**Background**
Hotels lose night staff hours to carrying meals, towels and toiletries up to rooms. A hotel group wants an indoor delivery robot with closed compartments and powered doors, which travels between the desk and the rooms and rides the lifts alone.

**Goals**
- Carry two separate orders, each up to 20 kg and 230 × 360 × 270 mm, locked until the guest is identified.
- Present nothing lower than 300 mm above the floor.
- Open a compartment within 4 s. A closing door may push with no more than 50 N at its opening edge.
- Travel at 1.2 m/s, run 10 hours, and recharge within 6 hours.
- Climb 5 degree ramps and cross a 15 mm step at a lift sill.
- Stop from full speed within 1 m on the level.

**Constraints**
- Turn on the spot within a 650 mm circle, so that guests can share the lift. Height up to 1,550 mm, empty mass up to 80 kg.
- Without power it must not run away on a ramp. Staff must be able to push it aside and get the orders out.
- A 330 ml drink spilt on the level must not reach the electrics.
- It uses the group's existing dock: two level contact bars 26 mm apart, centred 74 mm above the floor, giving 29.4 V at 6 A, with an infrared beacon 166 mm high.
- 1,000 robots a year. Works cost up to 4,500 euros, with tooling written off over three years.
- The maker assembles and tests service robots. It has a machine shop and a printing room, and buys from foundries, moulders, sheet-metal and extrusion firms, rubber shops, platers and board houses.

**Design reasoning**

**What the ramp and the lift ask for**

Full, the robot weighs 69 + 40 = 109 kg. A 5 degree ramp pulls it back with 109 × 9.81 × sin 5° = 93 N. Stopping from 1.2 m/s at 1.0 m/s² takes 1.2² / 2 = 0.72 m, which leaves 0.28 m for reaction. The tall body must not pitch forward while it does that.

**Two orders, one above the other**

Side by side, two orders measure 460 × 360 mm. With 30 mm of wall and hinge all round, that becomes 520 × 420 mm, whose diagonal is 668 mm: too large for the lift circle. Stacked, they need one narrow cabin.

The tray floors are 274 mm wide, and the shut hinge arms leave 257 mm between them. The lower tray lies 331 mm above the floor and the upper one 680 mm. The upper tier is the lower of the two inside, with 301 mm clear above the tray floor and 291 mm above its rim. The base below holds wheels, pack and sensors.

**Grip that grows with the load**

Two hub motors stand on the robot's middle line, so it turns on the spot, with four casters round them. Fixed to one rigid frame, the drive wheels would hang free on a sill. Sprung drive wheels keep one force: set to 217 N for the empty robot, they would still press with 217 N when full. A stop at 1.2 m/s², as the brake resistor gives at full speed, then takes 109 × 1.2 = 131 N, a friction of 0.6, close to the 0.7 that I count on.

So each drive wheel shares a rocker with the front caster. The pivot lies 92 mm ahead of the drive wheel and 61 mm behind the trailing caster's contact, so the drive wheel takes 61/153 = 40% of the pivot's load. I estimate 217 N on both drive wheels together when empty and 336 N when full. The rocker lets the wheel drop 8 mm and rise 13 mm, between two rubber buffers.

The pivot is a 12 mm hardened pin in polymer bushes. The rocker is 8 mm steel plate, thick enough to take the caster's and motor's screws in its own threads.

**Drive torque and braking**

The ramp asks 93 N × 0.07 m / 2 = 3.3 N m of each wheel; the motor gives 8.5 N m, and 25.5 N m at peak. At 164 rpm the 140 mm tyre runs at 1.2 m/s.

The rear casters should stay down to about 1.85 m/s² with full loads centred over the drive wheels, but only to 1.29 with both loads against the doors. The tyres should grip to about 1.8 at a friction of 0.7. All three are estimates to be tested. The controller therefore keeps braking and slope together within 1.0.

The motors have no holding brake. When the drives' relay drops out, they work into a 3.3 ohm resistor and are then shorted. A rear switch opens that circuit, so that staff can push the robot.

Shorted, the motors should hold the full robot to about 0.13 m/s on 5 degrees. At 0.4 m/s the same short would pull with 93 × 0.4 / 0.13 = 286 N, or 2.6 m/s², and could pitch it forward. They are therefore shorted at once only below 0.17 m/s, where it is 122 N or 1.1 m/s². From higher speeds they first work into the resistor for two seconds, which leaves about 0.16 m/s on the level. The controller takes ramps at 0.15 m/s at most.

**Doors that a guest can stand in front of**

One leaf across the front would sweep about 360 mm from its pin, into a guest in a narrow corridor. A roller shutter would need its own space above each tier. Two leaves a tier sweep only 197 mm, and wrap the front corners so that the whole width opens.

Each leaf has a worm gearmotor of 1.2 N m at 9 rpm. Through 21 and 28 teeth that gives 1.6 N m, or about 1.5 after losses, at 40 degrees a second: 2.5 s for the 100 degree stroke. The worm holds the leaf where it stops.

The larger gear is clamped by a disc spring of 870 N. With two friction faces at a mean radius of 8.75 mm and friction 0.2, it slips at 2 × 0.2 × 870 × 0.00875 = 3 N m. That is 15 N at the meeting edge. Close to the hinge the same torque pushes much harder, so a capacitive strip behind each side skin's front edge stops the leaves when it feels a finger.

Spring-shot solenoid bolts lock each leaf. Their release pins stand behind the bottom trim and the top cap, which come off by three outside screws each.

**A frame without casting tools**

A cast base would need large tools for 1,000 a year. Laser-cut plates on tapped posts need none, which serves the cost target. The floor, deck and shelf are steel. The top plate and the 5 mm roof are aluminium, as a steel roof would put almost three times the mass high up.

Bent steel side frames carry the tiers, with two extruded aluminium uprights from deck to roof. The shelf is 2 mm steel spanning about 316 mm between the frames' feet, which are 266 mm long. If only that length of plate bends, 196 N gives 196 × 316 / 8 / 177 mm³ = 44 MPa.

**Covers from few moulds**

Most covers are ABS, injection moulded. Thermoformed shells would need their lugs and bosses glued on. Walls are 2.5 to 3 mm, and hidden lugs have draft on both faces.

Cost decides the tooling. One tray mould makes both load floors and the ceiling. One leaf has strike seats at head and foot, so the four doors need two moulds instead of four. Flat windows and lamp covers are laser-cut from acrylic.

The tray floor lies 10 mm below its rim and has no holes. Its area of about 0.12 m² holds 1.2 litres when empty. A rim of 4 mm would hold 0.48 litres, but only 0.15 beside a full-size order. The ceiling comes from the same mould, so the doors' ribs end 3.5 mm below it.

**Seeing, docking and power**

A lidar hangs in an open slot between the skirt and the sensor plate and looks to the front and both sides. Three depth cameras look out above it. A switch strip behind the rubber bumper is the last resort.

The dock's 29.4 V suits a seven-cell lithium pack. The load is 55 W × 10 h = 550 Wh; the pack holds 25.2 V × 28 Ah = 706 Wh. Hub motors, casters, gearmotors, locks, pack, computer and sensors are bought.

**Leads across moving joints**

The trunk harness climbs behind the liners through grommets in deck, shelf and roof. Wheel leads hang slack beside the rocker, then enter the motor's 7.5 mm shaft bore. The head's leads pass between its two friction pivots.

**Building it and getting back in**

The floor plate takes posts, battery tray and motion board. The rockers are built on the bench and hung under the top plate, which closes the base. Sensor plate with its covers, cabin deck, lower tier with its hinges, upper tier, roof and upper hinges follow, then the other covers. The leaves go on with their arms swung open, since nothing reaches those screws on a shut door.

For service, four screws free the rear cover and the pack slides out. The lower tray lifts off over a window to fuses, lidar and cameras.

**Check against the brief**

- Orders: met for size, with 257 mm of width, 400 mm of depth and 291 mm of height at the tightest places; 20 kg a tier is carried, with 44 MPa in the shelf against a yield of 235 MPa; the 4 mm deck stands on six posts. Lowest floor: met, 331 mm.
- Door time: met, 2.5 s. Edge force: 15 N by calculation; clutch friction to be tested.
- Locked until identified: met for the lock, as springs hold the bolts out; how the guest is identified has still to be laid down.
- Speed: met, 1.2 m/s. Running time: met, 706 / 55 = 12.8 h when new and 706 × 0.9 / 55 = 11.6 h when worn to 90%. A worn pack of 24 Ah would fall just short, with 605 × 0.9 / 55 = 9.9 h. Brakes as asked for below, held to 5.5 W on average, would leave 706 × 0.9 / 60.5 = 10.5 h when worn; their draw is to be measured.
- Recharge: 28 Ah / 6 A = 4.7 h with the robot switched off, which leaves 1.3 h for the final taper. That isn't shown to be enough, as the drop in the charging diodes lengthens the taper; to be measured, and diodes of lower drop chosen if it is too long.
- Ramp: met for torque. With both loads against the doors the rear casters lift at an estimated 1.29 m/s², so the screen asks staff to lay heavy goods at the back of the tray. Wherever they lie, the controller keeps braking and slope together within 1.0 m/s², and takes ramps at 0.15 m/s at most. The resistor takes 1.2 m/s² at full speed, only 7% under that lift, so its stop must be tested with both loads at the doors. With one order aboard, its 131 N gives 131 / 89 = 1.5 m/s² and the short's 122 N gives 1.4, which may lift them. A chopper that limits the braking current has to be worked out.
- 15 mm step: missed from rest, where I expect 6 to 10 mm. With a run-up of 0.3 to 0.6 m/s it is to be tested. Larger casters need a taller base, so the buyer is asked whether a run-up will do at every sill.
- Stopping: 0.72 m at 1.0 m/s², which leaves 0.28 m or 0.23 s for reaction; to be tested. Missed when power fails: the resistor's braking fades with speed, so its two seconds take (1.2 − 0.16) m/s × 1 s = 1.04 m. The chopper needs a lower resistance, to keep the braking up as the robot slows.
- Turning circle: met, 584 mm. Height: met, under 1,380 mm at any screen tilt. Mass: met, 69 kg.
- Power lost on a ramp: missed, as it should creep at about 0.13 m/s, not stand still; to be tested. Spring-applied brakes of over 3.3 N m a wheel, with a hand release, must then hold it. Their place in the wheels, and how staff reach the release, have to be worked out. They may close only once it has slowed, as at full speed they would add at least 93 / 109 = 0.85 m/s² to the resistor's braking and could pitch it forward. Pushing aside and unloading: met on the level by the rear switch and the release pins. On a 5 degree ramp that switch frees the full robot, which pulls with 93 N, so it must become one that springs back when let go, and move up from 127 mm above the floor to where staff can hold it as they push.
- Spill: met for a drink that lands in the tray, as a full-size order leaves (0.12 − 0.083) m² × 10 mm = 0.37 litres. Missed for splashes on the walls, which can run down beside it. A soft lip from the liner over the rim has to be worked out, so that it seals and the tray still lifts off; to be tested. Missed on the shoulders too: a drink can run under the neck's covers, which stand 0.5 mm off the deck there, to the electrics on the roof. That joint needs a seal.
- Dock: met, contacts 26 mm apart and centred at 74 mm, receiver at 166 mm.
- Cost: not costed. Shared moulds, plate construction and the springless rocker serve it. Parts, labour and tooling over 3,000 robots must be priced against the 4,500 euros before release.

Two weak spots remain. A sideways push of about 82 N at the cap may lift the far wheels. The bumper leads at a flat wall, but a post more than about 60 mm off centre meets a door first, so the cameras must see it. A guest may lean that hard, and a leg is such a post: casters and bumper must move out, within the 33 mm of radius left in the lift circle, until the bumper leads both doors, and the push be worked out anew. The model that follows has no holding brakes, no chopper, no spring-back switch, no soft lip or neck seal, no wider stance and bumper, and no larger casters for the step. These open points hold up its release.

design.py (build123d, millimetres) builds the pieces and their assembly, and ends with product, the parts list, where each made piece names the folder of its shop programs. Its other words: bodies: what moves as one, the first standing still; joins: how the copies of a body hold; joints: a tree, each at 0 in the pose drawn; after: joints that move first; holds_by: the pair that keeps a setting, or hand, or load; stops: copies that meet at the end of a range; couples: gears, screws, belts and cables; rolls: how it runs on the floor; cables: drawn only; order: each copy with the way it comes from, and how far; show: about six seconds of the product at work; along: threaded on before the wire is fixed; carries: the load of its use; yearly: how many are made in a year; spec: the ratings, loads, sizes and flows of such a product; drives: what moves each axis; tools: tool points with their payload. Part 1 of 5:

FILE: design.py
"""Hotel delivery robot with four powered doors. The front faces -y; +x is the robot's own left."""
import functools
import math

from build123d import *


WALL, THIN_WALL, SEAM, SHEET = 3, 2.5, 2, 2
INSIDE_R, THIN_INSIDE_R, SHUT_OFF = WALL / 2, THIN_WALL / 2, 4  # mouldings: radii of inside corners, and the lean of a mould's parting
SIDES = (1, -1)
UP, DOWN, FRONT, BACK, LEFT, RIGHT = (0, 0, 1), (0, 0, -1), (0, -1, 0), (0, 1, 0), (1, 0, 0), (-1, 0, 0)
FAR = 600
LUG_W = 20  # at its root
CLEAR = {3: 3.4, 4: 4.5, 5: 5.5, 6: 6.6, 8: 9}  # clearance holes for metric screws
PITCH = {3: 0.5, 4: 0.7, 5: 0.8, 6: 1, 8: 1.25, 12: 1, 16: 1}
CLINCH = {3: (4.2, 6.3, 1.5), 4: (5.4, 7.9, 2), 6: (8.7, 11, 4)}  # self-clinching nuts: hole, body, height
PANEL_THREAD = 16  # switches and sockets for the standard 16 mm panel hole

# Base: its plan is an oval of two half circles
OVAL_SHIFT = 18
SKIRT_R, SKIRT_Z, SKIRT_TOP, SKIRT_LEAN, SKIRT_CROWN, SKIRT_ROUND = 249, 30, 164, 5, 2, 5
PANEL_PROUD, PANEL_TOP, PANEL_CROWN, PANEL_ROUND, PANEL_Z = 4.5, 188, 10, 9, 38
PANEL_EDGE = ((-177, 20), (-176, 62), (-114, 168), (-62, 200))
PANEL_REAR = 200
GUIDE = ((-169, 74), (-153, 66), (-128, 108), (-131, 121), (-113, 153), (-121, 156))
GUIDE_LAMP, GUIDE_LAMP_X, MARKER, MARKER_X, LAMP_D = (-144, 94), 197, (42, 170), 240.5, 8
BUMPER_X, BUMPER_TOP, BUMPER_ROUND, BUMPER_T, BUMPER_CROWN, BUMPER_LIP = 166, 68, 22, 10, 24, (6, 1)
SWITCH_X, SWITCH_Z, SWITCH_H, SWITCH_T = 139, 50, 13, 1.4
EYE_Y, EYE_Z = -250, 146
EYE_WINDOW, EYE_RECESS = (36, 26, 158, 126), (42, 28, 175, 122)
WAIST_R, WAIST_Z, WAIST_SHOULDER, WAIST_NOSE = 222, 169, -60, (100, -128)
RING_R, RING_Z, RING_TOP, RING_CHAMFER, RING_BORE = 234, 200, 286, 9, 217
RING_SCREWS, RING_EAR_X = ((10, 214), (10, 267)), 229
NOTCH_Z, NOTCH_X, NOTCH_LEAN = 243, 141, 30
SLIT_Z, SLIT = 230, (62, 11)
POD_R, POD_EYE_ANGLE, POD_EYE_Z, POD_EYE, POD_EYE_PROUD, POD_BRIDGE = 224, 24, 263, (50, 20), 5, (10, 2)
LIDAR_Y, LIDAR_D, LIDAR_Z, LIDAR_EAR = -205, 38, 171, 29
CAMERA, CAMERA_SCREW_X, SLIT_CAMERA_Y, POD_CAMERA_R = (54, 17, 11), 18, -245, 222

# Body: half width, y of the widest place, radii of rear corner and side, y of the front, radii of front corner and front
BODY = (216, 67, 185, 1300, -272, 85, 700)
SHOULDERS = (178, 85, 145, 450, -150, 40, 300)
REAR_R = 500
TRIM_Z, DECK_TOP, TIER, CAP_TOP = 288, 313, 349, 1042
DOOR_H, DOOR_SEAM_Y, DOOR_GAP = TIER - SEAM, -207, 3
CAP_Z = DECK_TOP + 2 * TIER + SEAM
SPINE_EDGE = ((-100, 280), (-100, 316), (-116, 385), (-35, 1030))
HIP_Z, HIP_SLOPE, HIP_PROUD = 486, -0.3, 3
CREASE_Z, SHOULDER_Z, SHOULDER_SLOPE, SHOULDER_PROUD = 1058, 1086, 0.46, 4
BROW = ((-29, 1036), (23, 1097))
BOW_Y, BOW_R, BOW_LEAN = -60, 200, 18
SHOULDER_NOTCH = (1.2, 35)  # depth at the rear seam, and half width
BACK_EDGE, BACK_TOP, BACK_SUNK = 72, ((72, 945), (120, 1027), (270, 1075)), 4
BACK_SCREWS = [(82, 486 + 152 * k) for k in range(4)]
TRIM_SCREW_Y, CAP_WALL, CAP_POSTS = -167, 2.8, ((70, -225), (14, -110))
DECK_LIGHT = ((132, 1047), (161, 1047), (165, 1070))

# Neck and head
CHIN_X, CHIN_Y, CHIN_TOP, CHIN_LEAN, CHIN_REAR = 88, 17, 1140, 15, 62
GRILLE, GRILLE_HOLE, GRILLE_PITCH = (47, 39, 1133, 1103), 2, 3.5
NECK_X = 97
NECK = ((34, 1090), (57, 1218, 60), (101, 1310, 14), (200, 1310, 40), (254, 1299, 12), (254, 1272, 12), (180, 1255, 1.5),
        (206, 1248, 9), (206, 1197, 9), (165, 1197, 5), (165, 1090))
STOP_AT = (-75, 1223)
HEAD_AT, HEAD_TILT = (0, 22, 1266), 16
HEAD, HEAD_R, HEAD_D, BEZEL_D, HEAD_VENT = (304, 230), 24, 42, 8, (62, 2)
GLASS, DISPLAY = (294, 220), (250, 166)
DISPLAY_T, DRIVER, DRIVER_Y = 5.5, (90, 50, 8), 35
PIVOT, TILT_RANGE, TILT_STOP_R = (-35, -66), (-5, 10), 20  # in the head's own frame
HEAD_WELLS = [(x, y) for x in (-118, 118) for y in (-96, 96)]
HEAD_BRACKET_SCREWS = [(x, y) for x in (-38, 38) for y in (-80, 80)]
WASHER, PIVOT_SPRING = (22, 6.6, 2), (12.5, 6.2, 0.7, 0.8)  # DIN 440 washer; DIN 2093 disc spring and its fitted height
FACE_CAMERA_Y, FACE_LENS_D, SKY_CAMERA_Y, SKY_CAMERA_D = 99, 5, 160, 20
LIGHT_SENSOR_X, LIGHT_SENSOR_D, GLASS_SLIT, GLASS_SLIT_Y = -12, 3, (32, 2), -105
CHEEK_X, NECK_T, NECK_WEB_Y = 58, 3, 45
EAR_X = CHEEK_X - WASHER[2]
NECK_SCREWS, NECK_FEET = ((100, 1172), (128, 1272)), ((75, 66), (75, 136))
CHEEK = ((51, 1020), (51, 1130), (66, 1130, 3), (66, 1224, 10), (112, 1284, 8), (140, 1284, 8), (150, 1180), (150, 1020))
HEAD_SCREW_Z, ANTENNAS = -BEZEL_D - 9, ((1, 140, 1205), (1, 140, 1240), (-1, 120, 1240))
CHIN_SCREW, SPEAKER_AT, SPEAKER_HOLES = (30, 57), (22, 1108), 16
DECK_POST, DECK_WELL_Z, DECK_FOOT = (112, 168), 1150, (55, -78)
BUTTON_AT, DECK_LAMP = (105, 8), (153, 1055)
MICROPHONES = ((93, 1088), (88, 1094), (112, 1048), (120, 1039))

# Chassis
FLOOR_Z, FLOOR_T, FLOOR_R, FLOOR_NOSE_R = 42, 5, 236, 244
TOP_Z, TOP_T, TOP_R = 151, 6, 230
SENSOR_Z, SENSOR_T, DECK_T, ROOF_T, PLATE_INSET = 204, 3, 4, 5, 8
FLOOR_TOP, TOP_TOP, DECK_Z, SHELF_Z, ROOF_Z = FLOOR_Z + FLOOR_T, TOP_Z + TOP_T, DECK_TOP - DECK_T, DECK_TOP + TIER - SHEET, DECK_TOP + 2 * TIER - SHEET
SENSOR_TOP, ROOF_TOP = SENSOR_Z + SENSOR_T, ROOF_Z + ROOF_T
BASE_POST_D, RISER_D, THIN_POST_D, BUFFER, BUFFER_ROUND = 16, 20, 10, (30, 35), 2
BASE_POSTS, RISERS, SENSOR_POSTS = ((180, -92), (180, 92)), ((106, -85), (122, 66), (48, 168)), ((84, -105), (178, 58))
WHEEL_D, WHEEL_W, TRACK = 140, 48, 390
SHAFT_D, SHAFT_FLATS, SHAFT_BORE = 15, 12, 7.5  # the hub motor's standard shaft
CARRIER, CARRIER_X, CARRIER_Z, CAP, CAP_SCREW_Y = (36, 52, 35), 150, 65, (36, 52, 8), 15
CASTERS, CASTER_D, CASTER_TRAIL, CASTER_H, CASTER_PLATE, CASTER_HOLES = ((94, -171), (134, 148)), 75, 18, 100, 60, 46
CASTER_T, CASTER_WAY, CASTER_SWING, WHEEL_WAY, CARRIER_WAY, TYRE_WAY = 2.5, 116, (-8, 12), (165, 78), (128, 36), (167, 42)
# On each side a rocker carries the drive wheel and the front caster, and shares its load between them; the rear casters are rigid
ROCKER_AT, ROCKER_T, ROCKER_RANGE = (142, -92, 128), 8, (-5, 8)  # the drive wheel drops 8 and rises 13
ROCKER_TOP = CASTER_H + ROCKER_T
ROCKER_PIN_D, ROCKER_BUSH, ROCKER_BUSH_L, ROCKER_PLAY, ROCKER_FLOAT = 12, (14, 20, 1), 12, 0.05, 0.4  # a g6 shaft in two flanged polymer bushes
ROCKER_BLOCK, ROCKER_SCREW_Y, ROCKER_THREAD = (44, 12, 36), 14, 12  # the block's length, its height above the pin, and its width
ROCKER_PIN_L = ROCKER_BLOCK[2] + 2 * ROCKER_BUSH[2] + ROCKER_FLOAT
SPIGOT, SPIGOT_PLAY, SPIGOT_THREAD = (8, 4), 0.03, 5
HANGER_T, HANGER_FOOT, HANGER_END, HANGER_SCREW, CLOSE = 5, 18.5, 11, (11, 13), {5: 5.2, 6: 6.2}  # close holes keep the drive wheels parallel
BATTERY, BATTERY_Y, BATTERY_PAD, BATTERY_STUDS = (120, 220, 85), 68, (24, 96, 3), ((40, -15), (40, 150))
BATTERY_Z, BATTERY_FRONT, BATTERY_REAR = FLOOR_TOP + SHEET, BATTERY_Y - BATTERY[1] / 2, BATTERY_Y + BATTERY[1] / 2
PLUG, PLUG_Z, PLUG_DEPTH, PLUG_EAR_T = (34, 16, 21), 85, 8, 4
RESISTOR_AT, RESISTOR, RESISTOR_HOLES = (-100, 10), (50, 16, 16), (39.7, 21.4)  # the standard 50 W aluminium case
STRAP_W, STRAP_Y, STRAP_SCREW = 48, 50, (75, 14)
PANEL_LUGS_LOW, PANEL_LUGS_HIGH, DRIVER_HOLE = ((201, -117), (207, 104)), ((207, -86), (207, 86)), 10
SKIRT_LUG_LOW, SKIRT_LUGS_HIGH = (45, -236), ((70, -215), (172, -150))
REAR_WALL_Y, REAR_TAB_X, REAR_BOSS_Z, EYE_FOOT, EYE_LEG_Y, EYE_SCREW_X = 240, 76, 100, (12, -212), -234, 10
BLOCK, BLOCK_Z, BLOCK_SCREW_X, STRIP, STRIP_PITCH, STRIP_SCREW_X, STRIP_LEAD_X = (124, 50, 28), 74, 52, (104, 12, 3), 26, 30, 14
RECESS, RECESS_T, HATCH, HATCH_Y, HATCH_Z, HATCH_SCREW_Z = (134, 44), 2.7, (26, 40), 249, 127, 15
BREAKER_X, TOGGLE_X, CHARGE_X, PORT_X, SOCKET_WAY, DOCK_EYE_Z, DOCK_EYE_D = -40, -3, 24, 53, 22, 166, 10
BREAKER, BREAKER_SCREWS, BREAKER_STUDS, BREAKER_WAY = (51, 19, 40), 42, (30, 14), (24, 13)  # the usual one-pole magnetic breaker to 50 A, with M5 studs
TOGGLE, TOGGLE_THREAD = (21, 33, 22), 12
WAIST_SCREWS, SONAR_X, WAIST_DRAINS = ((40, -160), (160, -130), (200, 88)), 148, (-29, -50)
WAIST_HOLE = 3.6  # ISO 273 coarse for M3, as the screws stand up to 420 apart
HUB_AT, HUB, UNIT_EAR = (0, 14), (80, 40, 14), 6
TRUNK_AT, TRUNK_HOLE, RISE_AT, FEED_AT, DROP_AT, DOOR_HOLE_AT, DOOR_HOLE = (0, 225), 26, (0, 192), (0, -56), (0, -100), (188, -58), 17
DECK_WINDOW, DECK_WINDOW_AT, CURB = (170, 264), (0, -78), 4
TRUNK_CLIP_Z, WHEEL_CLIPS, PACK_CLIPS, LEAD_Z = (90, 260), ((86, -44), (104, -44)), ((36, 0), (36, 100)), 143

# Cabin
LINER_X, LINER_REAR, LINER_R, JAMB_Y, JAMB_X = 151, 205, 67, -170, 187
FRAME_X, FRAME_REAR, FRAME_SCREWS = LINER_X + WALL, 110, ((168, -118), (168, 85))
FRAME_H = TIER - SHEET
STANDOFF = (4.2, 8)  # self-clinching, M3
LINER_SCREWS = ((-130, 95), (80, 290))
TRAY_H, TRAY_FLOOR, TRAY_RIM, TRAY_INSET, TRAY_GAP, TRAY_WING, PAD_X = 28, 18, 12, 5.5, 2, 178, 60
TRAY_NUB, TRAY_NOTCH = (12, 2.5), (7, 48)
TRAY_BOSSES, TRAY_STUD = ((115, -225), (115, -20), (104, 153)), (115, -150)
UPRIGHT_DEPTH, UPRIGHT_PORT = 30, (-16, 13)
KICK_Y, KICK_H, KICK_T = 120, 148, 1.5
HIP_LUGS, SPINE_LUG, SPINE_LUG_Z = ((190, -22), (76, 225)), (193.5, 60), (530, 740, 985)
TAB_W, TAB_T, TAB_HOLE, TAB_FOOT, TAB_INSET, FRONT_TAB_INSET = 16, 3, 11, 14, 6.2, 4.5
SKIN_LUG_X, SKIN_LUG_Z, SKIN_LIP, SKIN_RIB_H = 178, (100, 308), (6, 2), 11
SKIN_TAB, SKIN_LIP_Z = (TRIM_SCREW_Y - 14, TRIM_SCREW_Y + 50), DECK_TOP + 50
SKIN_RIBS = [DECK_TOP + 2 * TIER - 1 - TIER * k / 3 for k in range(6)]  # two of them bear on the edges of shelf and roof
LIGHT_AT, LIGHT = (-85, 239), (10, 60)
COMPUTER_AT, COMPUTER, RADIO_AT, RADIO = (126, 92), (70, 100, 40), (-126, 92), (50, 80, 16)

# Door hinges
HINGE, HINGE_Z, DOOR_RANGE = (172, -174), 204, 100
PIN_D, PIN_PLAY, PIN_L, PIN_FLAT, FLAT_W = 8, 0.04, 158, 0.6, 6
BUSH, BUSH_PRESS, SET_SCREW_L, MOTOR_SHAFT_D, MOTOR_FLAT, MOTOR_BUSH = (10, 15, 1), 0.05, 5, 6, 0.5, (8, 12, 1)
ARM_H, ARM_T, ARM_REACH, ARM_FOOT, KNUCKLE, KNUCKLE_R = 119, 4.5, 41, 68, 22, 9
ARM_WINDOW, ARM_WINDOW_AT = (14, 40), (-34, 26)
DOOR_SCREWS, RIB_PITCH, RIB_H = [(x, z) for x in (-50, -80) for z in (-40, 40)], 32, 9
DOOR_STOP_D, DOOR_STOP_REACH = 8, 20
BRACKET_T, BRACKET_GAP, BRACKET_WEB, BRACKET_SCREWS = 3, 61.1, (16, 74), ((30, 0), (62, -40), (62, 40))
MODULE, GEAR_TEETH, PINION_TEETH, BACKLASH, GEAR_W, HUB_H, DRIVE_TURN = 1, 28, 21, 0.12, 6, 6, -8
GEAR_APART = MODULE * (GEAR_TEETH + PINION_TEETH) / 2
FLANGE_Z = BRACKET_GAP + BRACKET_T
ARM_Z = ARM_H / 2 + BUSH[2] + 0.05 - BRACKET_GAP  # the arm stands on the lower bush, with 1.2 of room between the two for the saw's and the bends' scatter
EDGE_STRIP, EDGE_STRIP_T = (-204, -182), 0.3  # from y to y behind the side skin's front edge
GEAR_Z, CASE_R, CASE_H, CASE_WALL, CASE_REAR, CASE_PEGS = 71.6, 17.7, 25, 1.7, 55, ((0, -19), (0, 57))
CLUTCH_FLANGE, CLUTCH_PILOT, CLUTCH_THREAD, CLUTCH_H, CLUTCH_FLATS, CLUTCH_WASHER = (22, 7), (13, 5), 12, 15, 10.6, (23, 1.5)  # the washer stays 1.5 clear of the pinion's tips
CLUTCH_SPRING = (23, 12.2, 1, 1.3)  # DIN 2093 disc spring and its fitted height, 870 N
PINION_HUB, GEARBOX, MOTOR_CAN = 16, (28, 46, 24), (24, 40)
MOTOR_SCREWS = ((10, GEAR_APART - 10), (10, GEAR_APART + 24), (-10, GEAR_APART + 24))
MAGNET_R, MAGNET_ANGLE, COLLAR, COLLAR_Z, HALL_SCREWS = 9.5, 40, (28, 8), -72.5, ((0, 24), (0, 62))

# Door locks: each lies in a tray's hollow, and its bolt points away from the door's pin
STRIKE_R, STRIKE_ANGLE, STRIKE_Y, STRIKE_H, STRIKE_SCREWS, STRIKE_GAP = 174, 24, -260, 11, (28, 37), 1.5
LOCK, LOCK_EAR, BOLT, BOLT_Z, BOLT_THROW, LOCK_LEAD_Z, LOCK_LEAD_X = (42, 20, 14), 14, (26, 6, 5), 7.5, 6, 4.5, 166
RELEASE_PIN, RELEASE_PRESS, RELEASE_X, RELEASE_SLOT = (3, 20), 0.012, -10, (14, 6)  # it stands through deck or roof, behind the trim or the cap

# Boards: size, screw holes and the middle of each socket
BOARD_T, SPACER_H, POWER_SPACER_H, HALL_SPACER_H = 1.6, 5, 6, 11
POWER_BOARD, POWER_SHIFT, POWER_Y, POWER_HOLES = (146, 96), 11, -124, ((57, -43), (57, 43))
POWER_SOCKETS = {"dock": (-44, -39), "charger": (-29, -39), "battery": (-8, -39), "resistor": (73, -40), "push switch": (73, -28), "left wheel": (29, -39), "right wheel": (44, -39),
                 "pack": (-6, 11), "motion": (37, 42), "right doors": (15, 42), "computer": (2, 41), "left doors": (-11, 42), "stop": (-24, 42), "hub": (-35, 42), "button": (-45, 42)}
MOTION_BOARD, MOTION_Y, MOTION_HOLES = (100, 70), -120, ((45, -30), (45, 30))
MOTION_SOCKETS = {"power": (0, 29), "left sonar": (19, 29), "right sonar": (-19, 29), "left wheel": (31, 29), "right wheel": (-31, 29), "bumper": (0, -29), "dock eye": (26, 20),
                  "left guide": (42, -12), "right guide": (-42, -12), "left marker": (42, 10), "right marker": (-42, 10)}
DOOR_BOARD, DOOR_BOARD_AT, DOOR_HOLES = (128, 60), (88, -155), ((53, -25), (53, 12))
DOOR_SOCKETS = {"supply": 0, "lower motor": -16, "upper motor": 16, "lower hall": -29, "upper hall": 29, "lower light": -38, "upper light": 38,
                "lower lock": -47, "upper lock": 47, "deck lamp": 56, "edge": -57}
HALL_BOARD, HALL_SOCKET, HALL_LEAD = (24, -13, 67), (0, 43), 24
LIGHT_BOARD, LIGHT_HOLE, LIGHT_SOCKET = (16, 84), 37, (0, -20)


def tan(angle):
    return math.tan(math.radians(angle))


def outline(*corners):
    """A polygon; a corner's third number is its radius."""
    with BuildSketch() as s:
        Polygon(*[c[:2] for c in corners], align=None)
        for x, y, *r in corners:
            if r:
                fillet(s.vertices().sort_by_distance((x, y, 0))[0], r[0])
    return s.sketch


def grown(sketch, by):
    with BuildSketch() as s:
        add(sketch)
        if by:
            offset(amount=by, kind=Kind.INTERSECTION)
    return s.sketch


def both_ways(*half):
    """The corners of a shape that is symmetric about x = 0, from those on its +x side."""
    return [*half, *[(-c[0], *c[1:]) for c in reversed(half)]]


def trapezoid(top_x, bottom_x, top, bottom, r):
    return outline(*both_ways((bottom_x, bottom, r), (top_x, top, r)))


def across(x):
    """The plane at x on which a sketch is drawn in y and z."""
    return Plane.YZ.offset(x)


def facing(y):
    """The plane at y on which a sketch is drawn in x and z; it looks to the front."""
    return Plane.XZ.offset(-y)


def level(z):
    return Plane.XY.offset(z)


def prism(plane, sketch, depth, draft=0):
    with BuildPart() as p:
        extrude(plane * sketch, amount=depth, taper=draft)
    return p.part


def pairs(*points):
    """Each point on the +x side, and its twin on the other."""
    return [(side * p[0], *p[1:]) for side in SIDES for p in points]


def spot(point, way=UP):
    """A place whose z axis points along way."""
    return Plane(point, z_dir=way).location


def spots(points, z, way=UP):
    return [spot((x, y, z), way) for x, y in points]


def rounded(width, height, r, at=(0, 0)):
    with BuildSketch() as s:
        with Locations(at):
            RectangleRounded(width, height, r)
    return s.sketch


def slot(length, width, at=(0, 0), turn=0):
    with BuildSketch() as s:
        with Locations(at):
            SlotOverall(length, width, rotation=turn)
    return s.sketch


def cut_circles(d, points):
    with Locations(*points):
        Circle(d / 2, mode=Mode.SUBTRACT)


def bore(d, depth, places):
    with Locations(*places):
        Hole(d / 2, depth)


def countersink(depth, places):
    """For ISO 10642 M3."""
    with Locations(*places):
        CounterSinkHole(1.7, 3.4, depth, 90)


def rod(d, z0, z1, mode=Mode.ADD):
    with Locations((0, 0, (z0 + z1) / 2)):
        Cylinder(d / 2, abs(z1 - z0), mode=mode)


def block(x0, x1, y0, y1, z0, z1, mode=Mode.ADD):
    with Locations(((x0 + x1) / 2, (y0 + y1) / 2, (z0 + z1) / 2)):
        Box(abs(x1 - x0), abs(y1 - y0), abs(z1 - z0), mode=mode)


def turned(*corners):
    revolve(facing(0) * outline(*corners), Axis.Z)


def blind_thread(m, depth, places):
    """A tapped hole with a chamfered mouth, drilled three pitches deeper than its thread."""
    core, end = (m - PITCH[m]) / 2, depth + 3 * PITCH[m]
    with BuildPart() as hole:
        turned((0, 0), (m / 2 + 0.3, 0), (m / 2, -0.3), (m / 2, -depth), (core, -depth), (core, -end), (0, -end - core / tan(59)))
    add([at * hole.part for at in places], mode=Mode.SUBTRACT)


def handed(side):
    if side < 0:
        mirror(about=Plane.YZ, mode=Mode.REPLACE)


def shell(form, wall=WALL):
    add(form(0))
    add(form(wall), mode=Mode.SUBTRACT)


def cone(place, d, length, draft=1):
    """A boss or core pin that grows from its tip at place along the place's z axis."""
    return Solid.make_cone(d / 2, d / 2 + length * tan(draft), length, Plane(place))


def lug(point, z, outward, head, plate=60):
    """A slotted lug that a cover lays on a plate; the screw at point comes from the side named by head."""
    tip, root, slope = -7, 70, tan(0.6)
    with BuildPart() as p:
        extrude(facing(LUG_W / 2) * outline((tip, (root - tip) * slope), (root, 0), (root, WALL + root * slope), (tip, WALL + tip * slope)), amount=LUG_W)
        for way in SIDES:  # both faces have draft, so it lies on two rails, which are level as far as the plate reaches
            extrude(facing(way * 3.05) * outline((-4, 0), (plate, 0), (root, (plate - root) * slope), (root, 1), (-4, 1)), amount=0.75, both=True)
        with BuildSketch(level(-1)):
            add(outline((tip, -8), (root, -LUG_W / 2), (root, LUG_W / 2), (tip, 8), (tip, 2.6), (0, 2.2), (0, -2.2), (tip, -2.6)))
            Circle(CLEAR[4] / 2, mode=Mode.SUBTRACT)
        extrude(amount=2 * WALL, mode=Mode.INTERSECT)
    return Plane((*point, z), outward, head) * p.part


def grow_from(form, solids):
    """Adds lugs, ribs and bosses, cut off inside the wall."""
    add([solid & form for solid in solids])


def edges_on(edges, *skins):
    """The edges that lie in each of some faces or shells."""
    return edges.filter_by(lambda edge: all(skin.distance_to(edge @ u) < 0.01 for skin in skins for u in (0.2, 0.5, 0.8)))


def creases(part, inside, least=30):
    """The corners inside a shell at which its wall turns by more than some degrees."""
    faces = part.faces()

    def turn(edge):
        first, second = faces.filter_by(lambda face: any(edge.is_same(e) for e in face.edges()))
        return first.normal_at(edge @ 0.5).get_angle(second.normal_at(edge @ 0.5))

    return edges_on(part.edges(), Compound(inside.edges())).filter_by(lambda edge: turn(edge) > least)


def lug_roots(part, inside):
    """Where the broad face of each lug meets the inside of the wall."""
    return edges_on(part.edges(Select.NEW), inside.shell()).filter_by(lambda edge: edge.length > LUG_W * 0.8)


def bent(t, *line):
    """The section of a strip whose middle runs through the points of line; bends have an inside radius of t."""
    line = [Vector(*p) for p in line]
    normals = [(b - a).normalized().rotate(Axis.Z, 90) for a, b in zip(line, line[1:])]
    sides = []
    for way in SIDES:
        corners = []
        for p, m, n in zip(line, [normals[0], *normals], [*normals, normals[-1]]):
            q, turn = p + (m + n) * (way * t / 2 / (1 + m.dot(n))), m.cross(n).Z * way
            corners.append((q.X, q.Y, *([] if abs(turn) < 0.01 else [t if turn > 0 else 2 * t])))
        sides.append(corners)
    return outline(*sides[0], *reversed(sides[1]))


def flange(edge, outward, rises, width, t, shape):
    """A square bend from the middle of a sheet's edge, and the flange on it; shape is drawn along the edge and up from the sheet's inner face."""
    with BuildPart() as p:
        with BuildSketch(across(-width / 2)):
            with Locations((0, t)):
                Circle(2 * t)
                Circle(t, mode=Mode.SUBTRACT)
            with Locations((t, 0)):
                Rectangle(2 * t, 2 * t, mode=Mode.INTERSECT)
        extrude(amount=width)
        extrude(facing(2 * t) * shape, amount=t)
    return Plane(edge, Vector(outward).cross(Vector(rises)), rises) * p.part


def tongue(width, height, t, r=3):
    return outline(*both_ways((width / 2, t), (width / 2, height, r)))


def oval(r):
    with BuildSketch() as s:
        SlotCenterToCenter(2 * OVAL_SHIFT, 2 * r, rotation=90)
    return s.sketch


def drum(*corners):
    """A solid on the base's oval plan, from the corners (radius, z, round) of its side."""
    half = facing(-OVAL_SHIFT) * outline((0, corners[0][1]), *corners, (0, corners[-1][1]))
    with BuildPart() as p:
        revolve(half, Axis((0, -OVAL_SHIFT, 0), (0, 0, -1)), 180)
        mirror(about=Plane.XZ)
        extrude(facing(-OVAL_SHIFT) * outline(*both_ways(*corners)), amount=-2 * OVAL_SHIFT)
    return p.part


@functools.cache
def plan(inset=0, form=BODY):
    """An outline of eight tangent arcs, seen from above."""
    half, widest, hip_r, side_r, front_y, corner_r, front_r = form
    hip, side, front = Vector(half - hip_r, widest), Vector(half - side_r, widest), Vector(0, front_y + front_r)
    rear = Vector(0, widest - math.sqrt((REAR_R - hip_r) ** 2 - hip.X ** 2))
    a, b, apart = side_r - corner_r, front_r - corner_r, (front - side).length
    corner = side + (front - side).normalized().rotate(Axis.Z, -math.degrees(math.acos((a * a + apart * apart - b * b) / (2 * a * apart)))) * a
    ends = [c + (c - about).normalized() * (r - inset) for c, about, r in ((corner, front, corner_r), (corner, side, corner_r), (hip, side, hip_r), (hip, rear, hip_r))]
    ends += [Vector(-v.X, v.Y) for v in reversed(ends)]
    with BuildSketch() as s:
        with BuildLine():
            for k, r in enumerate((corner_r, side_r, hip_r, REAR_R, hip_r, side_r, corner_r, front_r)):
                RadiusArc(ends[k], ends[(k + 1) % 8], inset - r)
        make_face()
    return s.sketch


def flank(y, z, inset=0, side=1):
    """The place on the body's side at y and z; its z axis points outward."""
    half, widest, hip_r, side_r = BODY[:4]
    r = side_r if y < widest else hip_r
    out = Vector(side * math.sqrt(r * r - (y - widest) ** 2), y - widest).normalized()
    return Plane(Vector(side * (half - r), widest, z) + out * (r - inset), Vector(0, 0, 1).cross(out), out)


def column(inset, bottom, top):
    return prism(level(bottom), plan(inset), top - bottom)


def sloped(sketch, z, slope):
    """A plan lifted onto a plane that passes z at y = 0 and rises to the rear."""
    return sketch.face().transform_geometry(Matrix([[1, 0, 0, 0], [0, 1, 0, 0], [0, slope, 1, z]]))


def brow(inset=0, sweep=0):
    """The slanted front of the shoulders."""
    (y0, z0), (y1, z1) = BROW
    return Plane((SHOULDERS[0], y0, z0), (1, tan(sweep), 0), Vector(1, tan(sweep), 0).cross(Vector(0, y1 - y0, z1 - z0))).offset(-inset)


def skirt_r(z):
    return SKIRT_R - (z - SKIRT_Z) * tan(SKIRT_LEAN)


def recess(plane, shape, inset, depth=24, flare=0.8):
    """A hollow with a flat floor and sloping sides; inset gives the same hollow seen from inside the wall."""
    with BuildPart() as p:
        loft([plane.offset(z - inset) * grown(shape, inset * 0.5 + z * flare) for z in (0, depth)], ruled=True)
    return p.part


def eye_recess(inset):
    return recess(facing(EYE_Y), trapezoid(*EYE_RECESS, 8), inset)


@functools.cache
def skirt_form(inset):
    r = skirt_r(SKIRT_TOP) - inset
    with BuildPart() as p:
        add(drum((skirt_r(-60) - inset, -60), (r, SKIRT_TOP - inset, SKIRT_ROUND - inset), (60, SKIRT_TOP - inset + (r - 60) * tan(SKIRT_CROWN))))
        add(eye_recess(inset), mode=Mode.SUBTRACT)
    return p.part


def skirt_hollow():
    """The skirt's inside, rounded where the eye's recess leaves the wall."""
    foot, top = Vector(skirt_r(-60) - WALL, -60), Vector(skirt_r(SKIRT_TOP) - WALL, SKIRT_TOP - WALL)
    wall, eye = drum(*[(v.X, v.Y) for v in (foot, foot + (top - foot) * 1.3)]), eye_recess(WALL)
    with BuildPart() as p:
        add(wall)
        add(eye, mode=Mode.SUBTRACT)
        fillet(edges_on(p.edges(), wall.shell(), eye.shell()), INSIDE_R)
        add(skirt_form(WALL), mode=Mode.INTERSECT)
    return p.part


@functools.cache
def panel_form(inset):
    r = skirt_r(PANEL_TOP) + PANEL_PROUD - inset
    return drum((skirt_r(-60) + PANEL_PROUD - inset, -60), (r, PANEL_TOP - inset, PANEL_ROUND - inset), (180, PANEL_TOP - inset + (r - 180) * tan(PANEL_CROWN)))


@functools.cache
def rear_form(inset):
    with BuildPart() as p:
        add(panel_form(inset))
        add(recess(Plane((0, HATCH_Y, HATCH_Z), (1, 0, 0), BACK), rounded(*RECESS, 5), inset * RECESS_T / WALL, 26, 0.1), mode=Mode.SUBTRACT)
    return p.part


@functools.cache
def waist_plan(inset):
    x, y = WAIST_NOSE
    with BuildSketch() as s:
        add(oval(WAIST_R))
        add(outline(*both_ways((x, y), (x + 2 * (WAIST_R - x), y + 2 * (WAIST_SHOULDER - y)), (FAR, FAR))), mode=Mode.INTERSECT)
        fillet(s.vertices().filter_by_position(Axis.Y, y - 1, WAIST_SHOULDER + 10), 16)
    return grown(s.sketch, -inset)


def waist_form(inset, draft):
    """Its wall hangs from the ceiling of the lidar's slot."""
    return prism(level(SENSOR_Z), waist_plan(inset), WAIST_Z - SENSOR_Z, draft)


def sonar(side):
    """The place on the waist's slanted wall where an ultrasonic sensor looks out."""
    x, y = WAIST_NOSE
    along, z = Vector(side * (WAIST_R - x), WAIST_SHOULDER - y).normalized(), 185
    out = along.rotate(Axis.Z, -90 * side)
    return spot(Vector(side * x, y, z) + along * ((SONAR_X - x) / abs(along.X)) - out * ((SENSOR_Z - z) * tan(1)), out)


def notch(inset):
    """The step in the ring that the sensor pod stands on."""
    shape = outline(*both_ways((NOTCH_X, NOTCH_Z, 14), (NOTCH_X + 70 * tan(NOTCH_LEAN), NOTCH_Z + 70)))
    return prism(facing(-100), grown(shape, inset), 200)


@functools.cache
def ring_form(inset):
    top, r = RING_TOP - inset, RING_R - 2 - inset
    with BuildPart() as p:
        add(drum((RING_R - inset, RING_Z), (r, RING_TOP - RING_CHAMFER - inset * 0.4, 6 - inset), (r - RING_CHAMFER + inset * 0.6, top, 6 - inset), (150, top)))
        add(notch(inset), mode=Mode.SUBTRACT)
    return p.part


def pod_eye(side, r):
    """The plane in which one of the pod's two depth cameras looks out."""
    out = Vector(0, -1, 0).rotate(Axis.Z, side * POD_EYE_ANGLE)
    return Plane(Vector(0, -OVAL_SHIFT, POD_EYE_Z) + out * r, Vector(0, 0, 1).cross(out), out)


@functools.cache
def pod_form(inset):
    eye, (height, proud), y = pod_eye(1, POD_R + POD_EYE_PROUD - inset), POD_BRIDGE, inset - OVAL_SHIFT - POD_R
    with BuildPart() as p:
        with Locations((0, -OVAL_SHIFT, POD_EYE_Z)):
            Cylinder(POD_R - inset, 160)
        with BuildSketch(across(0)):  # a low bridge runs from eye to eye
            with Locations((y, POD_EYE_Z)):
                Trapezoid(height + 4 * proud - inset, 2 * proud, 45, rotation=90)
        mirror(revolve(axis=Axis((0, -OVAL_SHIFT, 0), UP), revolution_arc=POD_EYE_ANGLE), about=Plane.YZ)
        with BuildSketch(eye.offset(-11)) as root:
            SlotOverall(POD_EYE[0] + 20 - 2 * inset, POD_EYE[1] + 14 - 2 * inset)
        with BuildSketch(eye):
            SlotOverall(POD_EYE[0] + 7 - 2 * inset, POD_EYE[1] + 6 - 2 * inset)
        mirror(loft(ruled=True), about=Plane.YZ)
    return p.part


@functools.cache
def trim_form(inset):
    with BuildPart() as p:
        extrude(level(DECK_TOP) * plan(inset), amount=TRIM_Z + inset - DECK_TOP, taper=2)
        fillet(p.edges().group_by(Axis.Z)[0], 7 - inset)
    return p.part


@functools.cache
def cap_form(inset):
    with BuildPart() as p:
        extrude(level(CAP_Z) * plan(inset), amount=CAP_TOP - inset - CAP_Z, taper=2)
        fillet(p.edges().group_by(Axis.Z)[-1], 7 - inset)
    return p.part


@functools.cache
def spine_form(inset):
    """Lofted through foot chamfer, hip, crease and shoulder."""
    rows = ((plan(19 + 1.25 * inset), TRIM_Z - 11, 0), (plan(1 + inset), TRIM_Z + 14 + 0.3 * inset, 0), (plan(inset - HIP_PROUD), HIP_Z, HIP_SLOPE),
            (plan(inset), HIP_Z + 7, HIP_SLOPE), (plan(inset), CREASE_Z - 0.4 * inset, SHOULDER_SLOPE), (plan(8, SHOULDERS), SHOULDER_Z + 6 - 1.4 * inset, SHOULDER_SLOPE))
    with BuildPart() as p:
        loft([sloped(*row) for row in rows], ruled=True)
        split(bisect_by=brow(inset, 2), keep=Keep.BOTTOM)
    return p.part


def shoulder_top(above=0):
    return Plane((0, 0, SHOULDER_Z + SHOULDER_PROUD), (1, 0, 0), (0, -SHOULDER_SLOPE, 1)).offset(above)


def bow(inset):
    """The cone that rounds the front of the shoulder deck."""
    r = BOW_R - inset + 40 * tan(BOW_LEAN)
    return Solid.make_cone(r, r - 200 * tan(BOW_LEAN), 200, Plane((0, BOW_Y + BOW_R, CAP_TOP - 40)))


@functools.cache
def shoulder_form(inset):
    top = shoulder_top(-inset).origin.Z - shoulder_top(-inset).origin.Y * SHOULDER_SLOPE
    with BuildPart() as ahead:
        extrude(brow(inset) * Face.make_rect(2 * FAR, FAR), amount=200)
        add(bow(inset), mode=Mode.SUBTRACT)
    with BuildPart() as p:
        loft([sloped(plan(r + inset, SHOULDERS), z, SHOULDER_SLOPE) for r, z in ((0.5, top - 130), (1.9, top - 4 + inset * 0.6), (7 - inset * 0.6, top))], ruled=True)
        add(ahead.part, mode=Mode.SUBTRACT)
    return p.part


def chin_front(inset):
    return Plane((0, CHIN_Y, GRILLE[3] - 8), (1, 0, 0), (0, -1, tan(CHIN_LEAN))).offset(-inset)


def chin_top(inset=0):
    """It falls to the front by the mould's draft."""
    return Plane((0, CHIN_REAR, CHIN_TOP), LEFT, (0, -tan(1), 1)).offset(-inset)


def chin_screws():
    return [chin_top().location * Pos(x, y - CHIN_REAR) for x, y in pairs(CHIN_SCREW)]


@functools.cache
def chin_form(inset):
    front = lambda z: chin_front(inset).origin.Y + (z - chin_front(inset).origin.Z) * tan(CHIN_LEAN)
    rows = [level(z) * outline(*both_ways((CHIN_X - 3 - inset, front(z), 24 - inset), (CHIN_X + 3 - inset, 120))) for z in (1040, CHIN_TOP + 10)]
    with BuildPart() as p:
        loft(rows, ruled=True)
        split(bisect_by=chin_top(inset), keep=Keep.BOTTOM)
        fillet(p.faces().sort_by(Axis.Z)[-1].edges().sort_by(Axis.Y)[:-1], 4.5 - inset)
    return p.part


@functools.cache
def neck_form(inset):
    with BuildPart() as p:
        extrude(across(0) * grown(outline(*NECK), -inset), amount=NECK_X - inset, taper=1)
        fillet(p.faces().sort_by(Axis.X)[-1].edges().filter_by_position(Axis.Z, 1110, 1400), 7 - inset)
    return p.part


def head_plan(inset):
    with BuildSketch() as s:
        RectangleRounded(HEAD[0] - 2 * inset, HEAD[1] - 2 * inset, HEAD_R - inset)
    return s.sketch


@functools.cache
def head_form(inset):
    with BuildPart() as p:
        extrude(level(-BEZEL_D) * head_plan(inset), amount=BEZEL_D + inset - HEAD_D, taper=3)
        fillet(p.edges().group_by(Axis.Z)[0], 10 - inset)
    return p.part


# ---- Covers of the base

def behind(edge, by=0):
    """All that lies behind a line of points (y, z), moved back by some millimetres."""
    line = [(y + by, z) for y, z in edge]
    return prism(across(-FAR), outline(*line, (FAR, line[-1][1]), (FAR, line[0][1])), 2 * FAR)


def skirt_openings():
    """Under the side panels and round the waist."""
    return [behind((*PANEL_EDGE[:2], (-122, 154), (-40, 160)), 3), prism(level(150), waist_plan(8), 80)]


def waist_opening():
    return prism(level(150), oval(WAIST_R + 1), 100)


def bumper_lip():
    """A low rim round the bumper's top and ends."""
    width, proud = BUMPER_LIP
    seat = lambda by: outline(*both_ways((BUMPER_X + by, 0), (BUMPER_X + by, BUMPER_TOP + 0.5 + by, BUMPER_ROUND + by)))
    return (bumper_band(-1, proud) & prism(facing(-190), seat(width), 100, 1)) - prism(facing(-190), seat(0.2), 100, -0.6)


def make_front_skirt():
    with BuildPart() as p:
        add(skirt_form(0))
        add(skirt_hollow(), mode=Mode.SUBTRACT)
        fillet(edges_on(p.edges(), Face(facing(EYE_Y + WALL))).sort_by(Axis.Z)[-1], INSIDE_R)
        add(bumper_lip())
        split(bisect_by=level(SKIRT_Z))
        split(bisect_by=facing(WAIST_SHOULDER + 10))
        add(skirt_openings(), mode=Mode.SUBTRACT)
        grow_from(skirt_form(1.5), [lug(at, z, FRONT, DOWN, 14) for z, row in ((FLOOR_Z, [SKIRT_LUG_LOW]), (TOP_Z, SKIRT_LUGS_HIGH)) for at in pairs(*row)])
        fillet(lug_roots(p, skirt_form(WALL)), INSIDE_R)
        bore(13, 20, [spot((0, EYE_Y, EYE_Z), FRONT)])
        bore(6, 20, [spot((0, -260, SWITCH_Z + 3), FRONT)])  # for the bumper's lead
    return p.part


def bumper_band(inner, outer, bottom=20, top=80, crown=0):
    """A band on the skirt's front, between two distances from its outer face; a crown thins it toward the ends."""
    with BuildPart() as p:
        with BuildSketch(across(0)):
            Polygon(*[(-OVAL_SHIFT - skirt_r(z) - d, z) for z, d in ((bottom, inner), (bottom, outer), (top, outer), (top, inner))], align=None)
        revolve(axis=Axis((0, -OVAL_SHIFT - crown, 0), UP), revolution_arc=60)
        mirror(about=Plane.YZ)
    return p.part


def bumper_hollows():
    """Two chambers let its face give; the rib between them presses the switch."""
    chamber = lambda z0, z1: prism(facing(-210), rounded(2 * SWITCH_X + 5, z1 - z0, 2, (0, (z0 + z1) / 2)), 70, 0.6)
    chambers = [chamber(z0, z1) & bumper_band(-30, BUMPER_T - WALL, crown=BUMPER_CROWN) for z0, z1 in ((SKIRT_Z + 4, SWITCH_Z - 1.2), (SWITCH_Z + 1.2, BUMPER_TOP - 4))]
    return [*chambers, chamber(SWITCH_Z - SWITCH_H, SWITCH_Z + SWITCH_H) & bumper_band(-30, SWITCH_T + 0.3)]


def make_bumper():
    """It stands ahead of the doors, and meets a wall first."""
    with BuildPart() as p:
        add(bumper_band(-30, BUMPER_T, crown=BUMPER_CROWN))
        extrude(facing(-190) * outline(*both_ways((BUMPER_X, SKIRT_Z, 3), (BUMPER_X, BUMPER_TOP + 0.5, BUMPER_ROUND))), amount=100, taper=0.6, mode=Mode.INTERSECT)
        add(bumper_band(-40, 0.1), mode=Mode.SUBTRACT)
        add(bumper_hollows(), mode=Mode.SUBTRACT)
    return p.part


def make_eye_window():
    with BuildPart() as p:
        with BuildSketch():
            add(trapezoid(*EYE_WINDOW[:2], EYE_WINDOW[2] - EYE_Z, EYE_WINDOW[3] - EYE_Z, 6))
            Circle(2.5, mode=Mode.SUBTRACT)
        extrude(amount=SHEET)
    return p.part


def make_side_panel(side=1):
    with BuildPart() as p:
        shell(panel_form)
        extrude(across(0) * outline((PANEL_EDGE[0][0], SKIRT_Z), (*PANEL_EDGE[1], 20), (*PANEL_EDGE[2], 20), PANEL_EDGE[3], (PANEL_REAR, 200),
                                    (PANEL_REAR, PANEL_Z), (-80, PANEL_Z)), amount=300, mode=Mode.INTERSECT)
        add(waist_opening(), mode=Mode.SUBTRACT)
        extrude(across(0) * grown(outline(*GUIDE), 0.3), amount=300, mode=Mode.SUBTRACT)
        grow_from(panel_form(1.5), [lug(at, z, LEFT, DOWN, 14) for z, row in ((FLOOR_Z, PANEL_LUGS_LOW), (TOP_Z, PANEL_LUGS_HIGH)) for at in row])
        bore(LAMP_D, 20, [spot((MARKER_X, *MARKER), LEFT)])
        handed(side)
    return p.part


def guide_prism(by, draft):
    """The light guide's outline, grown by some millimetres, with draft toward the outside."""
    with BuildPart() as p:
        loft([across(x) * grown(outline(*GUIDE), by - (x - GUIDE_LAMP_X) * tan(draft)) for x in (170, 240)], ruled=True)
    return p.part


def guide_hollow():
    return guide_prism(-2, 1) & panel_form(SHEET)


def make_light_guide(side=1):
    lamp, depth = spot((GUIDE_LAMP_X, *GUIDE_LAMP), LEFT), PANEL_PROUD - 0.35
    with BuildPart() as rim:
        add(panel_form(WALL + 0.1))
        extrude(across(0) * grown(outline(*GUIDE), 4), amount=300, mode=Mode.INTERSECT)
        add(behind(PANEL_EDGE, 1.5), mode=Mode.INTERSECT)
        split(bisect_by=level(GUIDE[1][1] - 2))
    with BuildPart() as p:
        add(panel_form(0))
        add(guide_prism(0.1, 0.6), mode=Mode.INTERSECT)
        add(rim.part)  # bonded behind the panel
        add([panel_form(depth), guide_hollow()], mode=Mode.SUBTRACT)
        grow_from(panel_form(1), [cone(lamp, LAMP_D + 2.5, 30, 0.6)])  # lamp holder
        add(cone(lamp, LAMP_D - 1, 30, -1) & panel_form(SHEET + 0.3), mode=Mode.SUBTRACT)
        bore(LAMP_D, WALL, [lamp])
        handed(side)
    return p.part


def hatch_screws(y):
    return [spot((PORT_X, y, HATCH_Z + way * HATCH_SCREW_Z), BACK) for way in SIDES]


def rear_screws(y, heights=(FLOOR_TOP + TAB_HOLE, TOP_Z - TAB_HOLE)):
    return [spot((x, y, z), BACK) for x, z in pairs(*[(REAR_TAB_X, z) for z in heights])]


def rear_wells():
    return [cone(at, 7.5, 30) for at in rear_screws(REAR_WALL_Y + THIN_WALL)]


def make_rear_cover():
    """Four screws from behind hold it; it lifts aside on its leads with the rear bracket, and the pack slides out."""
    bosses = rear_screws(REAR_WALL_Y, [REAR_BOSS_Z])
    with BuildPart() as p:
        shell(rear_form)
        split(bisect_by=level(PANEL_Z))
        split(bisect_by=facing(PANEL_REAR + SEAM), keep=Keep.BOTTOM)
        add(waist_opening(), mode=Mode.SUBTRACT)
        grow_from(panel_form(1.5), [*[cone(at, 11, 30) for at in rear_screws(REAR_WALL_Y)], *[cone(at, 6, 30) for at in bosses]])
        add(rear_wells(), mode=Mode.SUBTRACT)
        bore(CLEAR[3], 5, rear_screws(REAR_WALL_Y))
        bore(2.3, 9, bosses)
        add([cone(at, 6, 7) for at in hatch_screws(REAR_WALL_Y + 0.5)])
        bore(2.3, 10, hatch_screws(HATCH_Y))
        with BuildSketch(facing(230)):  # both switches and the charging socket lie open; the hatch covers the service port
            add([rounded(BLOCK[0] + 1.5, BLOCK[1] + 1.5, 6, (0, BLOCK_Z)), rounded(*BREAKER_WAY, 2, (BREAKER_X, HATCH_Z))])
            for x, z, d in ((TOGGLE_X, HATCH_Z, TOGGLE_THREAD + 2), (CHARGE_X, HATCH_Z, PANEL_THREAD + 0.2), (PORT_X, HATCH_Z, SOCKET_WAY - 2), (0, DOCK_EYE_Z, DOCK_EYE_D)):
                with Locations((x, z)):
                    Circle(d / 2)
        extrude(amount=-60, mode=Mode.SUBTRACT)
    return p.part


def make_hatch():
    with BuildPart() as p:
        with BuildSketch():
            RectangleRounded(*HATCH, 4)
            cut_circles(CLEAR[3], [(0, way * HATCH_SCREW_Z) for way in SIDES])
        extrude(amount=SHEET)
    return p.part


def waist_vents():
    points = pairs(*[(math.sqrt(WAIST_R ** 2 - (y + OVAL_SHIFT) ** 2), y) for y in WAIST_DRAINS])
    return [spot((x, y, 195), (x, y + OVAL_SHIFT, 0)) for x, y in points]


def waist_screws():
    return spots(pairs(*WAIST_SCREWS), SENSOR_Z - WALL, DOWN)


def make_waist(drilled=True):
    with BuildPart() as p:
        with BuildSketch(level(SENSOR_Z)):
            add(oval(RING_R - WALL - 1))
            cut_circles(LIDAR_D + 2, [(0, LIDAR_Y)])
            add(waist_plan(16), mode=Mode.SUBTRACT)
            cut_circles(CLEAR[3], pairs((LIDAR_EAR, LIDAR_Y)))
        extrude(amount=-WALL)
        add(waist_form(0, 1) - waist_form(WALL, -0.6))
        fillet(edges_on(p.edges(Select.NEW), Face(level(SENSOR_Z - WALL))), INSIDE_R)
        if drilled:
            bore(WAIST_HOLE, 5, waist_screws())
            bore(10, 6, [sonar(side) for side in SIDES])
            bore(4, 6, waist_vents())
    return p.part

def slit():
    with BuildPart() as p:
        add(recess(facing(-OVAL_SHIFT - RING_R + 3), rounded(*SLIT, 2, (0, SLIT_Z)), 0, 8, 0.9))
        extrude(facing(-OVAL_SHIFT - RING_R + 3) * rounded(*SLIT, 2, (0, SLIT_Z)), amount=-4)
    return p.part


def ring_screws():
    return [spot((side * (RING_R - (z - RING_Z) * 2 / (RING_TOP - RING_CHAMFER - RING_Z)), y, z), (side, 0, 0)) for side in SIDES for y, z in RING_SCREWS]


def make_ring(drilled=True):
    with BuildPart() as p:
        shell(ring_form)
        fillet(edges_on(p.edges(), notch(WALL).shell(), ring_form(WALL).shell()).filter_by_position(Axis.Y, -FAR, -180), INSIDE_R)
        with BuildSketch(level(RING_Z)):
            add(oval(RING_BORE))
            add(plan(17), mode=Mode.INTERSECT)
        extrude(amount=100, mode=Mode.SUBTRACT)
        grow_from(ring_form(1.5), [prism(level(SENSOR_Z + 4), rounded(6, 10, 1, at), 72) for at in pairs((RING_EAR_X + 3, RING_SCREWS[0][0]))])
        add(slit(), mode=Mode.SUBTRACT)
        if drilled:
            countersink(8, ring_screws())
    return p.part


def make_sensor_pod():
    with BuildPart() as p:
        shell(pod_form, THIN_WALL)
        fillet([edge for side in SIDES for edge in edges_on(p.edges(), Face(pod_eye(side, POD_R + POD_EYE_PROUD - THIN_WALL)))], THIN_INSIDE_R)
        fillet(p.faces().sort_by(SortBy.AREA)[-1].inner_wires().edges(), THIN_INSIDE_R)  # the roots of eyes and bridge
        add(notch(-0.1), mode=Mode.INTERSECT)
        split(bisect_by=level(TRIM_Z - 1), keep=Keep.BOTTOM)
        for side in SIDES:
            extrude(facing(-190) * slot(POD_EYE[0] * 0.84, POD_EYE[1] - 3, (pod_eye(side, POD_R + 4).origin.X, POD_EYE_Z)), amount=60, mode=Mode.SUBTRACT)
    return p.part


# ---- Covers of cabin and spine

def rim_places(z, inset, front_inset):
    """Where trim and cap are screwed: on both flanks, and in the middle of the front."""
    return [*[flank(TRIM_SCREW_Y, z, inset, side) for side in SIDES], Plane((0, BODY[4] + front_inset, z), LEFT, FRONT)]


def trim_screws(z):
    """On the wall of the trim or the cap, which leans in by 2 degrees from the doors' edge."""
    lean = min(abs(z - DECK_TOP), abs(z - CAP_Z)) * tan(2)
    return [at.location for at in rim_places(z, lean, lean)]


def tab_seat(z, way):
    """A flat inside the front of trim or cap, for the tab that stands at z."""
    return prism(Plane((0, BODY[4], z + way * (TAB_HOLE - 5)), LEFT, (0, 0, way)), rounded(TAB_W + 2, 2 * FRONT_TAB_INSET - 0.4, 1), 25, -0.5)


def make_bottom_trim(drilled=True):
    with BuildPart() as p:
        shell(trim_form)
        split(bisect_by=facing(SPINE_EDGE[0][0] - SEAM))
        extrude(level(280) * plan(62), amount=20, mode=Mode.SUBTRACT)
        grow_from(trim_form(1.5), [tab_seat(DECK_Z, -1)])
        if drilled:
            countersink(6, trim_screws(DECK_Z - TAB_HOLE))
    return p.part


def behind_cap():
    return behind(((SPINE_EDGE[-1][0] - 4, 1000), SPINE_EDGE[-1], (BROW[0][0] + 11, BROW[0][1] + 13)), -SEAM)


def make_top_cap(drilled=True):
    with BuildPart() as p:
        shell(cap_form, CAP_WALL)
        add(behind_cap(), mode=Mode.SUBTRACT)
        add(bow(-1.5), mode=Mode.SUBTRACT)
        grow_from(cap_form(1.5), [tab_seat(ROOF_TOP, 1)])
        for at in spots(pairs(*CAP_POSTS), ROOF_TOP):
            add(cone(at, 7, CAP_TOP - ROOF_TOP - 2, 0.5))
            fillet(p.edges(Select.NEW), THIN_INSIDE_R)
            add(cone(at * Location((0, 0, CAP_TOP - ROOF_TOP - CAP_WALL), (180, 0, 0)), 3.5, 28, 0.5), mode=Mode.SUBTRACT)
        if drilled:
            countersink(6, trim_screws(ROOF_TOP + TAB_HOLE))
    return p.part


def door_form(inset):
    return column(inset, -60, DOOR_H + 60)


@functools.cache
def make_door(side=1):
    z, foot = HINGE_Z + ARM_Z - SEAM, HINGE[1] - ARM_FOOT
    bosses = [spot((HINGE[0] + x, foot, z + dz), FRONT) for x, dz in DOOR_SCREWS]
    seats = [spot((x, STRIKE_Y, h - SEAM), FRONT) for x in STRIKE_SCREWS for h in (BOLT_Z, FRAME_H - BOLT_Z)]  # a lower door has its strike at the foot, an upper one at the top
    columns, rows = [24 + RIB_PITCH * k for k in range(5)], [DOOR_H / 2 + RIB_PITCH * k for k in range(-4, 5)]
    with BuildPart() as ribs:
        for h in rows:
            extrude(across(8) * outline((-274, h - 0.85), (-228, h - 0.45), (-228, h + 0.45), (-274, h + 0.85)), amount=158)
        for x in columns:
            extrude(level(rows[0] - 16) * outline((x - 0.85, -274), (x + 0.85, -274), (x + 0.45, -228), (x - 0.45, -228)), amount=rows[-1] - rows[0] + 28)  # they end below the ceiling's rim
        add(door_form(1), mode=Mode.INTERSECT)
        add(door_form(THIN_WALL + RIB_H), mode=Mode.SUBTRACT)
    with BuildPart() as p:
        shell(door_form, THIN_WALL)
        block(DOOR_GAP / 2, FAR, -FAR, DOOR_SEAM_Y - DOOR_GAP / 2, 0, DOOR_H, Mode.INTERSECT)
        add(ribs.part)
        grow_from(door_form(1), [*[cone(at, 8, 30) for at in bosses], *[cone(at, 6, 15) for at in seats],
                                 prism(facing(foot), rounded(1.4, 100, 0.5, (HINGE[0] - ARM_REACH + 2, z)), 25, -0.5)])
        add([cone(at, d, 30, -0.5) & door_form(THIN_WALL - 0.3) for d, places in ((2.9, bosses), (2.35, seats)) for at in places], mode=Mode.SUBTRACT)
        handed(side)
    return p.part


def skin_form(inset):
    """The side skin steps inward at both ends, where its tabs lie behind trim and cap."""
    return column(inset, TRIM_Z, CAP_TOP)


def skin_lugs():
    return [(SKIN_LUG_X, tier + z) for tier in (DECK_TOP, DECK_TOP + TIER) for z in SKIN_LUG_Z]


@functools.cache
def skin_bracing():
    """A lip that hooks behind the spine's covers, ribs across, and a deep rib where the skin is widest."""
    (lip_w, lip_t), step, bottom, top = SKIN_LIP, WALL + 0.3, SKIN_LIP_Z, CAP_Z - SEAM
    edge = lambda a, b: outline(*[(y + a, z) for y, z in SPINE_EDGE], *[(y + b, z) for y, z in reversed(SPINE_EDGE)])
    with BuildPart() as deep:
        extrude(across(BODY[0]) * edge(-SEAM - 1.6, -SEAM), amount=-30, taper=0.5)
        add(column(1, DECK_TOP + TIER + 4, ROOF_Z - 4) - column(THIN_WALL + SKIN_RIB_H, 0, 1100), mode=Mode.INTERSECT)
    with BuildPart() as ribs:
        for z in SKIN_RIBS:
            extrude(facing(JAMB_Y + 6) * outline((180, z - 0.45), (BODY[0], z - 0.8), (BODY[0], z + 0.8), (180, z + 0.45)), amount=-200)
        add([behind(SPINE_EDGE, -SEAM - 0.5), column(PLATE_INSET - 0.2, 0, 1100)], mode=Mode.SUBTRACT)
        add(skin_form(1), mode=Mode.INTERSECT)
    with BuildPart() as p:
        add(column(step, bottom, top) & prism(across(0), edge(-SEAM - 1, lip_w), FAR))
        add(column(1, bottom, top) & prism(across(0), edge(-SEAM - 1.6, -SEAM), FAR))
        add(column(step + lip_t, 0, 1100), mode=Mode.SUBTRACT)
        add([deep.part, ribs.part])
    return p.part


def make_side_skin(side=1):
    low, high, step = DECK_Z - TAB_HOLE, ROOF_TOP + TAB_HOLE, TAB_INSET - THIN_WALL - 0.1
    with BuildPart() as tabs:
        add(column(step, low - 3, high + 4))
        add(column(1, DECK_TOP + SEAM, CAP_Z - SEAM))
        add(column(THIN_WALL + step, 0, 1100), mode=Mode.SUBTRACT)
        block(0, FAR, *SKIN_TAB, 0, 1100, Mode.INTERSECT)
        block(0, FAR, -FAR, FAR, DECK_TOP + SEAM + 3, CAP_Z - SEAM - 3, Mode.SUBTRACT)
        with BuildSketch(across(170)):
            with Locations((TRIM_SCREW_Y + 1, low - 3), (TRIM_SCREW_Y + 1, high + 3)):
                SlotOverall(11, 5, rotation=90)
        extrude(amount=40, mode=Mode.SUBTRACT)
    with BuildPart() as p:
        shell(skin_form, THIN_WALL)
        block(0, FAR, DOOR_SEAM_Y + DOOR_GAP / 2, FAR, DECK_TOP + SEAM, CAP_Z - SEAM, Mode.INTERSECT)
        add(behind(SPINE_EDGE, -SEAM), mode=Mode.SUBTRACT)
        add([tabs.part, skin_bracing()])
        grow_from(skin_form(1.2), [lug((x, JAMB_Y), z, LEFT, FRONT) for x, z in skin_lugs()])
        handed(side)
    return p.part


def hip_line(y, above=0):
    return y, HIP_Z + 8 + above + HIP_SLOPE * y


def back_window(by=0):
    return grown(outline(hip_line(BACK_EDGE), hip_line(270), BACK_TOP[2], (*BACK_TOP[1], 60), (*BACK_TOP[0], 120)), by)


@functools.cache
def spine_shell():
    with BuildPart() as p:
        shell(spine_form)
        split(bisect_by=across(SEAM / 2))
        add(behind((*SPINE_EDGE, (-60, 1030), (-60, 1300))), mode=Mode.INTERSECT)
    return p.part


def make_hip_cover(side=1):
    with BuildPart() as p:
        add(spine_shell())
        extrude(across(0) * outline((-200, TRIM_Z), (300, TRIM_Z), hip_line(300), hip_line(-200)), amount=300, mode=Mode.INTERSECT)
        grow_from(spine_form(1.5), [lug(at, DECK_TOP, LEFT, UP) for at in HIP_LUGS])
        handed(side)
    return p.part
